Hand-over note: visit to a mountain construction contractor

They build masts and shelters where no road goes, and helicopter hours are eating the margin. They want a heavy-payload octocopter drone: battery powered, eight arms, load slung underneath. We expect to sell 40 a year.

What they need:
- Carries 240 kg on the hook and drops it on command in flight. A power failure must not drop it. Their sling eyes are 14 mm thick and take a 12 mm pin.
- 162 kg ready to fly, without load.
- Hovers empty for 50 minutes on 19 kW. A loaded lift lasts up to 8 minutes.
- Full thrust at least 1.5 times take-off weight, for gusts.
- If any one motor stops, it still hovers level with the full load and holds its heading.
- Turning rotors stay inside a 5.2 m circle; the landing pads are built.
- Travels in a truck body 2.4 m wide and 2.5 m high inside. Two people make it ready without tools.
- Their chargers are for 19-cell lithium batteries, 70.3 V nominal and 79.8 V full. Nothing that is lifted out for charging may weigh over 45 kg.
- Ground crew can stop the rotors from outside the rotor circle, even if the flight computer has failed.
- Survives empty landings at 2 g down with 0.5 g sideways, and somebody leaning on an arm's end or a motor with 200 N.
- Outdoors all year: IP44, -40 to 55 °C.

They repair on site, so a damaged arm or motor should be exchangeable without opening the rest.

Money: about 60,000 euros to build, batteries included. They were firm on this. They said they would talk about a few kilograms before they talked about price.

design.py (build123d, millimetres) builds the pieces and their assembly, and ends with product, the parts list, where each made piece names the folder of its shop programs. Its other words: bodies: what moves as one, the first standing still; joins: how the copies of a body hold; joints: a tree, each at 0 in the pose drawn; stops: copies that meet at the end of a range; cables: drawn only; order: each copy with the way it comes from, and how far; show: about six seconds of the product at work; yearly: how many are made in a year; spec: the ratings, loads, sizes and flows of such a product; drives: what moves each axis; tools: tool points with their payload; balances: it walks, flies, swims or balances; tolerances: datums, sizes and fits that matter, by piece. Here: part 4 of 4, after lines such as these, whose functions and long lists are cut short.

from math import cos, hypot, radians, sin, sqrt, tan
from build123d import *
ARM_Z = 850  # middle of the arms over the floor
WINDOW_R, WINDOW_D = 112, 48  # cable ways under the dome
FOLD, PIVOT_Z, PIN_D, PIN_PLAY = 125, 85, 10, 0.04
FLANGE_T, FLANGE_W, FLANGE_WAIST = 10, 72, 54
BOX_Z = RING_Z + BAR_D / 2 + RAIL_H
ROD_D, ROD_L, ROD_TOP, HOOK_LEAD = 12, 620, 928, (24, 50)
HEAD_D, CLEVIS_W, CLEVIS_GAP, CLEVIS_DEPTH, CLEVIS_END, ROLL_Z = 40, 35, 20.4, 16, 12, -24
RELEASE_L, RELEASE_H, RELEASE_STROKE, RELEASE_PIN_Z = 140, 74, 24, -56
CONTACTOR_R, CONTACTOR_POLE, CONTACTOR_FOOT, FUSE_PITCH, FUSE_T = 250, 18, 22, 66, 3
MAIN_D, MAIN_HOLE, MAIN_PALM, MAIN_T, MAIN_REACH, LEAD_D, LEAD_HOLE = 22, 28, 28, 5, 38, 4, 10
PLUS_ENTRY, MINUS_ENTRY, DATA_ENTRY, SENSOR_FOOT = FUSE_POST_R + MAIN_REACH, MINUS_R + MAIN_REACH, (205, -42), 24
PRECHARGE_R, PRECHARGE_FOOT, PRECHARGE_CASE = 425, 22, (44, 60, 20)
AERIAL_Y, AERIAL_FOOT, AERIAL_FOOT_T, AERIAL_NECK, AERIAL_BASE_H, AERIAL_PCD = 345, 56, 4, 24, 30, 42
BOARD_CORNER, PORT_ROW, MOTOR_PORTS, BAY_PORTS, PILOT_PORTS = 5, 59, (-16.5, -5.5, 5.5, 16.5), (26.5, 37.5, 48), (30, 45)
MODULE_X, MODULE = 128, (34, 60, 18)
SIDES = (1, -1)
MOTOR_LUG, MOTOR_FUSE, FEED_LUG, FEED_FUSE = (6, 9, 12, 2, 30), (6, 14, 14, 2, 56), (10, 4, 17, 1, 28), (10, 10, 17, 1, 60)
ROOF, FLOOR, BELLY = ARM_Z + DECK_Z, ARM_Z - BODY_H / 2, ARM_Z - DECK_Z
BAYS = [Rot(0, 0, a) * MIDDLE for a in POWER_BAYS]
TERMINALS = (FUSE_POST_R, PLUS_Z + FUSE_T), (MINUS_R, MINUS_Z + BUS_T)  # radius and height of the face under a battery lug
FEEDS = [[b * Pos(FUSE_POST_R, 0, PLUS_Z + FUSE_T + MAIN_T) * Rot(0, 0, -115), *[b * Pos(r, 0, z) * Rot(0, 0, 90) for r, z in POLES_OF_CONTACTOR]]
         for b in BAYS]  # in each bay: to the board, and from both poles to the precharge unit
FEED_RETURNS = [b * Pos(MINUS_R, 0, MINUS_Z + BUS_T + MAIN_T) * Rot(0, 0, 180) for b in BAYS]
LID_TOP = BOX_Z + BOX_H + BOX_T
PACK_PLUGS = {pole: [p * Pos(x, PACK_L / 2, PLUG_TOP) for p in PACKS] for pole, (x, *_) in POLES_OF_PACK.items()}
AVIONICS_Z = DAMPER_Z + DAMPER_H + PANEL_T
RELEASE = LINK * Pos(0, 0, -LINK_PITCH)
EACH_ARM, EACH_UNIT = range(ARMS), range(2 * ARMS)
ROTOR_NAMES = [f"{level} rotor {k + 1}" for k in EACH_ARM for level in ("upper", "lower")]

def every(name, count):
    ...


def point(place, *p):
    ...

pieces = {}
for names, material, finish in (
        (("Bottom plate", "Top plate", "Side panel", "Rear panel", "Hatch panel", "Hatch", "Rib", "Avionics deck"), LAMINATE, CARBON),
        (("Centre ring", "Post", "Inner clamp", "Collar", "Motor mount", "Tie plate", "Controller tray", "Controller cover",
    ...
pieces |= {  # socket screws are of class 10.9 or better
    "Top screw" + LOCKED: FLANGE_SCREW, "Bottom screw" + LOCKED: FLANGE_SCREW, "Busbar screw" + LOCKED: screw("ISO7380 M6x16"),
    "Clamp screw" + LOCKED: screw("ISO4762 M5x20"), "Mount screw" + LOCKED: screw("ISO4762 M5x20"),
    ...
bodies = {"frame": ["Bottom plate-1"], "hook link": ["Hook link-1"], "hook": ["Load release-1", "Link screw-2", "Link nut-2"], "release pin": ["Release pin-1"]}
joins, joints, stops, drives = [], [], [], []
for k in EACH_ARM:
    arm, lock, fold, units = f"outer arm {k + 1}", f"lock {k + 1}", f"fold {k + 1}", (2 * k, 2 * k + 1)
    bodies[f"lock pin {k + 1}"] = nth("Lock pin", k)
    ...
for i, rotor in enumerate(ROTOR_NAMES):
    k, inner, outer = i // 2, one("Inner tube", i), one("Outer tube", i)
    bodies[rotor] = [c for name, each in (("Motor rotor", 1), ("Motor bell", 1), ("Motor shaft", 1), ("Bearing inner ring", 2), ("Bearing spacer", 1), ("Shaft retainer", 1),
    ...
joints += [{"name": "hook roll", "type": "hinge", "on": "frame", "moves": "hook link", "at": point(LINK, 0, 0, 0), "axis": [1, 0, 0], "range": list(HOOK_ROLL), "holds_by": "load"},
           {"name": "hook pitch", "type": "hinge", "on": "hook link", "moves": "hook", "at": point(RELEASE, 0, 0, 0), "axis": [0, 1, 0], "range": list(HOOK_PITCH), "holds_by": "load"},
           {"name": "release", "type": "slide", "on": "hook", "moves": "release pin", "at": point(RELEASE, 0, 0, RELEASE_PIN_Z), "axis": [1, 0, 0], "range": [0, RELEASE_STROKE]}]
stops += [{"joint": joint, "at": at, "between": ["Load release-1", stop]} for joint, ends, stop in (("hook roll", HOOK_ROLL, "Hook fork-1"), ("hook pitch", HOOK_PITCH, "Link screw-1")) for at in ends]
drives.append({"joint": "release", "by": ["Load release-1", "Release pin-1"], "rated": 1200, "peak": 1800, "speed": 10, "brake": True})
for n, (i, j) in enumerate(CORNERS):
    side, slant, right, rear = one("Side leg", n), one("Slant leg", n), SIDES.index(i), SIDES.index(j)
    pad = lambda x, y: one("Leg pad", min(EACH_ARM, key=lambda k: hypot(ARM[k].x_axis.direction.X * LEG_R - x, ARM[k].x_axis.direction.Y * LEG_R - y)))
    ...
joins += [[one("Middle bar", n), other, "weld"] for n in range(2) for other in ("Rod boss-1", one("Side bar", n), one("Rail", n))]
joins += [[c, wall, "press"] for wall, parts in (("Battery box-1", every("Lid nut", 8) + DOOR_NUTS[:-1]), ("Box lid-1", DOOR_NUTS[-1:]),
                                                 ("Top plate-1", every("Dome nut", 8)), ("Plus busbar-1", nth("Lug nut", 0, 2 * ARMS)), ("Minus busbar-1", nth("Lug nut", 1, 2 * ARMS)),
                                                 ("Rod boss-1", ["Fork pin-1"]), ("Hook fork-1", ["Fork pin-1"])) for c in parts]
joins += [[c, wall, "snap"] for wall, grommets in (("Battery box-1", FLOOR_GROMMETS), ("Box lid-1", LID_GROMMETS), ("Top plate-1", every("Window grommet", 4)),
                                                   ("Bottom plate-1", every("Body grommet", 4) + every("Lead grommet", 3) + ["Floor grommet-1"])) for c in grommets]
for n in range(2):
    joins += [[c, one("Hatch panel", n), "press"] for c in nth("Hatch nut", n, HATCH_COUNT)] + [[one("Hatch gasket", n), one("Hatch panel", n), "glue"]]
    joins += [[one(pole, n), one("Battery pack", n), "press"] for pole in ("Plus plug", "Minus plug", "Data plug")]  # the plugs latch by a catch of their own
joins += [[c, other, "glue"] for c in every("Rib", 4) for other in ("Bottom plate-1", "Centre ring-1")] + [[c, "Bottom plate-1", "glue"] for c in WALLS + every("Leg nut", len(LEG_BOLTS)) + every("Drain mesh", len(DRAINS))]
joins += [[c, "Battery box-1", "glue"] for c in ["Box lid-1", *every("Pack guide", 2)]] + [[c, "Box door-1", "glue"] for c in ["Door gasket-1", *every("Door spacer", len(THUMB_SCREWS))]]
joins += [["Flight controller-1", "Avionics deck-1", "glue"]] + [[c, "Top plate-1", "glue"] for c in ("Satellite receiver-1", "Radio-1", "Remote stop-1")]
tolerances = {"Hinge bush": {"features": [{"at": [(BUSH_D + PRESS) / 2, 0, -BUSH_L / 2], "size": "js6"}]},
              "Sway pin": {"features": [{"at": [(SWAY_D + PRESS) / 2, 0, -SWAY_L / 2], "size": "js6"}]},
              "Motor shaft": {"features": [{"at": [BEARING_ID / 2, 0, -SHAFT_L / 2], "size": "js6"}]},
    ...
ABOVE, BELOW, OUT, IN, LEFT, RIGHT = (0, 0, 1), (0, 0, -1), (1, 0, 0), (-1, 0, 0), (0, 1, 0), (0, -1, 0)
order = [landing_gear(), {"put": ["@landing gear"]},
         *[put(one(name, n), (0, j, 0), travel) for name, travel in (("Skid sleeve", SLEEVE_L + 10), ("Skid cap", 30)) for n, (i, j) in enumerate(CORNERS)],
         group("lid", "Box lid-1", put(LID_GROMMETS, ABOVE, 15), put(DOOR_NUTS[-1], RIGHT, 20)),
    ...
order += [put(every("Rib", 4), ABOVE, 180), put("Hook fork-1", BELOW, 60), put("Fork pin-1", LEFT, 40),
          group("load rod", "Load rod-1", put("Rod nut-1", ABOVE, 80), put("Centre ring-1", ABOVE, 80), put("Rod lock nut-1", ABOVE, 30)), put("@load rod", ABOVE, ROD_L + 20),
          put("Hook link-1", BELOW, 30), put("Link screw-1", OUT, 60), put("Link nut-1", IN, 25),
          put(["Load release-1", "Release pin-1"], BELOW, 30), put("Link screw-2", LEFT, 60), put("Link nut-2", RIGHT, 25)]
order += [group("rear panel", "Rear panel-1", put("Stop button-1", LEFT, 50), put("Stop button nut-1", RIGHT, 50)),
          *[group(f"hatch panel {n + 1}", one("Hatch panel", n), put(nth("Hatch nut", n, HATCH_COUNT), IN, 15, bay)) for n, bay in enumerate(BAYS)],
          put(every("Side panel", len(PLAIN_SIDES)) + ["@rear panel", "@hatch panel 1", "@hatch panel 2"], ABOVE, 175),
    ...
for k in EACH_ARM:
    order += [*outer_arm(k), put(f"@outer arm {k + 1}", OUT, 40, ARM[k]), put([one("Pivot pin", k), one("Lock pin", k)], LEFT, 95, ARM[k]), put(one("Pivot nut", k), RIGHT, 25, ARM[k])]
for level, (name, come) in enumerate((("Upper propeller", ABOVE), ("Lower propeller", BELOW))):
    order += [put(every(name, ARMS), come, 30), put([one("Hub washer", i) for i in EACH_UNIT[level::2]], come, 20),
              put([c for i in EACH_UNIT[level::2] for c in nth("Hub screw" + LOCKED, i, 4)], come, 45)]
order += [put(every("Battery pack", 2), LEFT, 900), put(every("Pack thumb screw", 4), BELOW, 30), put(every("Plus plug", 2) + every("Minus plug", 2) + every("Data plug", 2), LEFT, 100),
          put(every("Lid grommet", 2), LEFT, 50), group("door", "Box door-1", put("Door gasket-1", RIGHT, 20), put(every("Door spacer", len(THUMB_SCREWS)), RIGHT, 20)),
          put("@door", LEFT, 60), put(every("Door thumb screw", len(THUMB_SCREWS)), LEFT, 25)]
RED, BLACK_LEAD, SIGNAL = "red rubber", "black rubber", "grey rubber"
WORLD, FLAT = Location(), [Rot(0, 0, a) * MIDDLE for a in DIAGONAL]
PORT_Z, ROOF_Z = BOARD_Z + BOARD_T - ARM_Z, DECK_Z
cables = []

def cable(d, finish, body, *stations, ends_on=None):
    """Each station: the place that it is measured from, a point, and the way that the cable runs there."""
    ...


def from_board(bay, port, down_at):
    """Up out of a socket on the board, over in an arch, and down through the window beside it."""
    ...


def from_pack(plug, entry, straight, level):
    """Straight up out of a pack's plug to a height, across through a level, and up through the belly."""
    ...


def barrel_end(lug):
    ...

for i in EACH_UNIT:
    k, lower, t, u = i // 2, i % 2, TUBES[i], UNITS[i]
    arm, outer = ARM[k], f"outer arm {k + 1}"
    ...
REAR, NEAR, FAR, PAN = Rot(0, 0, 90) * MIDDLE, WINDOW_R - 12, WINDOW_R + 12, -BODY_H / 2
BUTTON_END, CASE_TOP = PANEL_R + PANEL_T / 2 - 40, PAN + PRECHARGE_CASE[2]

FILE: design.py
for n, (bay, taps, back) in enumerate(zip(BAYS, FEEDS, FEED_RETURNS)):
    for pole, finish, r, (_, z), level in (("plus", RED, PLUS_ENTRY, TERMINALS[0], 635), ("minus", BLACK_LEAD, MINUS_ENTRY, TERMINALS[1], 615)):
        cable(MAIN_D, finish, "frame", *from_pack(PACK_PLUGS[pole][n], (bay, r, 0, 0), LID_TOP, level), (bay, (r, 0, z - MAIN_D), ABOVE))
    board_end = [(place, p, [-c for c in v]) for place, p, v in reversed(from_board(bay, -BAY_PORTS[2], (FAR + 3, -12)))]
    cable(LEAD_D, SIGNAL, "frame", *from_pack(PACK_PLUGS["data"][n], (bay, *DATA_ENTRY, 0), 670, 720), (bay, (*DATA_ENTRY, 0), ABOVE), (bay, (165, -20, 42), (-1, 0.6, 0)), *board_end)
    cable(2.5, RED, "frame", *from_board(bay, -BAY_PORTS[1] + 2, (FAR, -8)), (bay, (250, -66, 10), (1, -0.3, -0.5)), (taps[0], barrel_end(FEED_FUSE), IN))
    cable(2.5, BLACK_LEAD, "frame", *from_board(bay, -BAY_PORTS[1] - 2, (FAR - 4, -12)), (bay, (90, -18, 22), (-1, 0.1, -0.7)), (bay, (46, 0, -20), BELOW), (back, barrel_end(FEED_LUG), IN))
    for tap, wide, x in zip(taps[1:], (74, 80), (-8, 0)):
        cable(2.5, RED, "frame", (tap, barrel_end(FEED_FUSE), OUT), (bay, (285, wide, -18), OUT), (bay, (385 + x, wide - 36, -22), (1, -0.6, -0.2)), (bay, (PRECHARGE_R + x, 22, CASE_TOP), BELOW))
    cable(3.5, SIGNAL, "frame", *from_board(bay, -BAY_PORTS[0], (NEAR, -10)), (bay, (125, -10, 30), (1, 0, -0.4)), (bay, (230, -16, 20), OUT), (bay, (380, -22, 5), (1, 0, -0.3)), (bay, (PRECHARGE_R - 8, -22, CASE_TOP), BELOW))
    cable(3.5, SIGNAL, "frame", (bay, (PRECHARGE_R - PRECHARGE_CASE[0] / 2, -24, PAN + 10), (-1, -0.8, 0)), (bay, (372, -35, PAN + 18), IN), (bay, (330, -28, PAN + 18), (-1, 0.2, 0)),
          (bay, (CONTACTOR_R + 26, -20, PAN + 18), IN))
    s = SIDES[n]
    cable(3.5, SIGNAL, "frame", (bay, (PRECHARGE_R + 12, 0, CASE_TOP), ABOVE), (bay, (PRECHARGE_R + 8, s * 60, 0), (0, s, 0)), (REAR, (430, -s * 90, 0), (0, s, 0)), (REAR, (BUTTON_END, -s * 6, 0), OUT))
    cable(3.5, SIGNAL, "frame", *from_board(bay, BAY_PORTS[0], (FAR, 6)), (bay, (200, 22, 45), OUT), (bay, (330, 24, 20), (1, 0, -0.6)), (bay, (PLUS_ENTRY - 14, 22, PAN + 16), BELOW))
cable(3.5, SIGNAL, "frame", *from_board(BAYS[1], BAY_PORTS[1], (NEAR, 11)), (BAYS[1], (150, -6, 32), (1, -0.5, 0)), (REAR, (250, 60, 30), (1, -0.4, 0)), (REAR, (405, 14, 15), (1, -0.2, -0.2)),
      (REAR, (BUTTON_END, 0, 4), OUT))
cable(LEAD_D, SIGNAL, "frame", *from_board(BAYS[0], BAY_PORTS[1], (NEAR, 11)), *[(WORLD, (*HOOK_LEAD, z), BELOW) for z in (ARM_Z - 10, BELLY - 10, LID_TOP + 10, BOX_Z - 10)],
      (RELEASE, (44, 66, 20), BELOW), (RELEASE, (40, CLEVIS_W / 2, -CLEVIS_DEPTH - 10), RIGHT), ends_on="hook")
DECK = Pos(0, 0, AVIONICS_Z)
for bay, s in ((FLAT[2], 1), (FLAT[3], -1)):  # to the flight controller: supply A or the buses, and eight PWM lines
    cable(4, SIGNAL, "frame", (bay, (PORT_ROW, -s * PILOT_PORTS[0], PORT_Z), ABOVE), (DECK, (-s * 56, -34, -3), (s * 0.5, 0, 1)), (DECK, (-s * 26, -30, 12), (s, 0, 0)))
    cable(4, SIGNAL, "frame", (bay, (PORT_ROW, s * PILOT_PORTS[0], PORT_Z), ABOVE), (DECK, (-s * 28, -64, -3), (0, 0.2, 1)), (DECK, (-s * 16, -43, 12), (s * 0.5, 1, 0)))
    cable(3, SIGNAL, "frame", (bay, (PORT_ROW, s * PILOT_PORTS[1], PORT_Z), ABOVE), (WORLD, (-s * 18, -98, ROOF + 36), (-s * 0.3, -1, 0)),
          (WORLD, (-s * 20, 10 - MODULE_X, ROOF + MODULE[2]), BELOW))  # a channel of the remote stop
    for y in (0, 8):  # from the flight controller to the radio and the satellite receiver
        cable(3, SIGNAL, "frame", *[(DECK, (-s * x, y, 12), (-s, 0, 0)) for x in (26, 75)], (WORLD, (-s * (MODULE_X - 8), y, ROOF + MODULE[2]), BELOW))
cable(4, SIGNAL, "frame", (FLAT[3], (PORT_ROW, PILOT_PORTS[1], PORT_Z), ABOVE), (DECK, (70, -24, -3), (-0.4, -0.3, 1)), (DECK, (26, -16, 12), (-1, 0, 0)))  # supply B
cable(3, SIGNAL, "frame", (FLAT[2], (PORT_ROW, -PILOT_PORTS[1], PORT_Z), ABOVE), (WORLD, (-96, -13, ROOF + 36), (-1, 0, 0)), (WORLD, (10 - MODULE_X, -14, ROOF + MODULE[2]), BELOW))
for bay, s in ((FLAT[0], 1), (FLAT[3], -1)):  # aerials
    down = (WINDOW_R + 17, -s * 1)
    cable(3, BLACK_LEAD, "frame", (WORLD, (MODULE_X - 8, s * 22, ROOF + 18), ABOVE), (WORLD, (105, s * 55, ROOF + 34), (-0.4, s, 0)), (bay, (*down, ROOF_Z + 4), BELOW),
          (bay, (*down, ROOF_Z - 8), BELOW), (WORLD, (55, s * 190, ARM_Z + 62), (-0.4, s, 0)), (WORLD, (22, s * (AERIAL_Y - 25), ARM_Z + 55), (-0.3, s, 0)),
          (WORLD, (0, s * AERIAL_Y, ROOF - 8), ABOVE), (WORLD, (0, s * AERIAL_Y, ROOF + AERIAL_BASE_H - 16), ABOVE))


PAYLOAD, THRUST = 240, 450  # kg on the hook; N of one rotor at full power


def swing(angle):
    return {"hook roll": angle, "hook pitch": angle}


def all_of(name, value):
    return {f"{name} {k + 1}": value for k in EACH_ARM}


def rotors(angle):
    return {name: angle for name in ROTOR_NAMES}


product = {
    "name": "Heavy payload coaxial octocopter drone", "yearly": 40, "pieces": pieces, "bodies": bodies, "joins": joins, "joints": joints, "stops": stops,
    "drives": drives, "balances": True, "tools": [{"on": "Release pin-1", "at": point(RELEASE, 0, 0, RELEASE_PIN_Z), "payload_kg": PAYLOAD}],
    "cables": cables, "order": order, "tolerances": tolerances,
    "show": [{"move": {**rotors(720), **swing(20)}, "seconds": 0.8}, {"move": {**rotors(2250), **swing(0), "release": RELEASE_STROKE}, "seconds": 2.4},
             {"move": all_of("lock", FLANGE_W + 13), "seconds": 0.4},
             {"move": {**all_of("fold", FOLD), "release": RELEASE_STROKE / 2}, "seconds": 1.2}, {"move": {**all_of("fold", 0), "release": 0}, "seconds": 1.2},
             {"move": all_of("lock", 0), "seconds": 0.4}],
    # Watts (empty hover) and rpm (loaded hover) are estimates for the note's 162 kg; at 198 kg they become about 26 kW and 2,400 rpm.
    "spec": {"grams": 162000, "size": [3660, 3660, None], "volts": 70.3, "watts": 19000, "run_hours": 0.83, "ip": 44, "use": "outdoor", "celsius": [-40, 55], "rpm": 2300,
             "loads": [{"on": "Release pin-1", "newtons": round(PAYLOAD * 9.81), "way": list(BELOW)},
                       *[{"on": bell, "newtons": THRUST, "way": list(ABOVE)} for bell in every("Motor bell", 2)]]}}
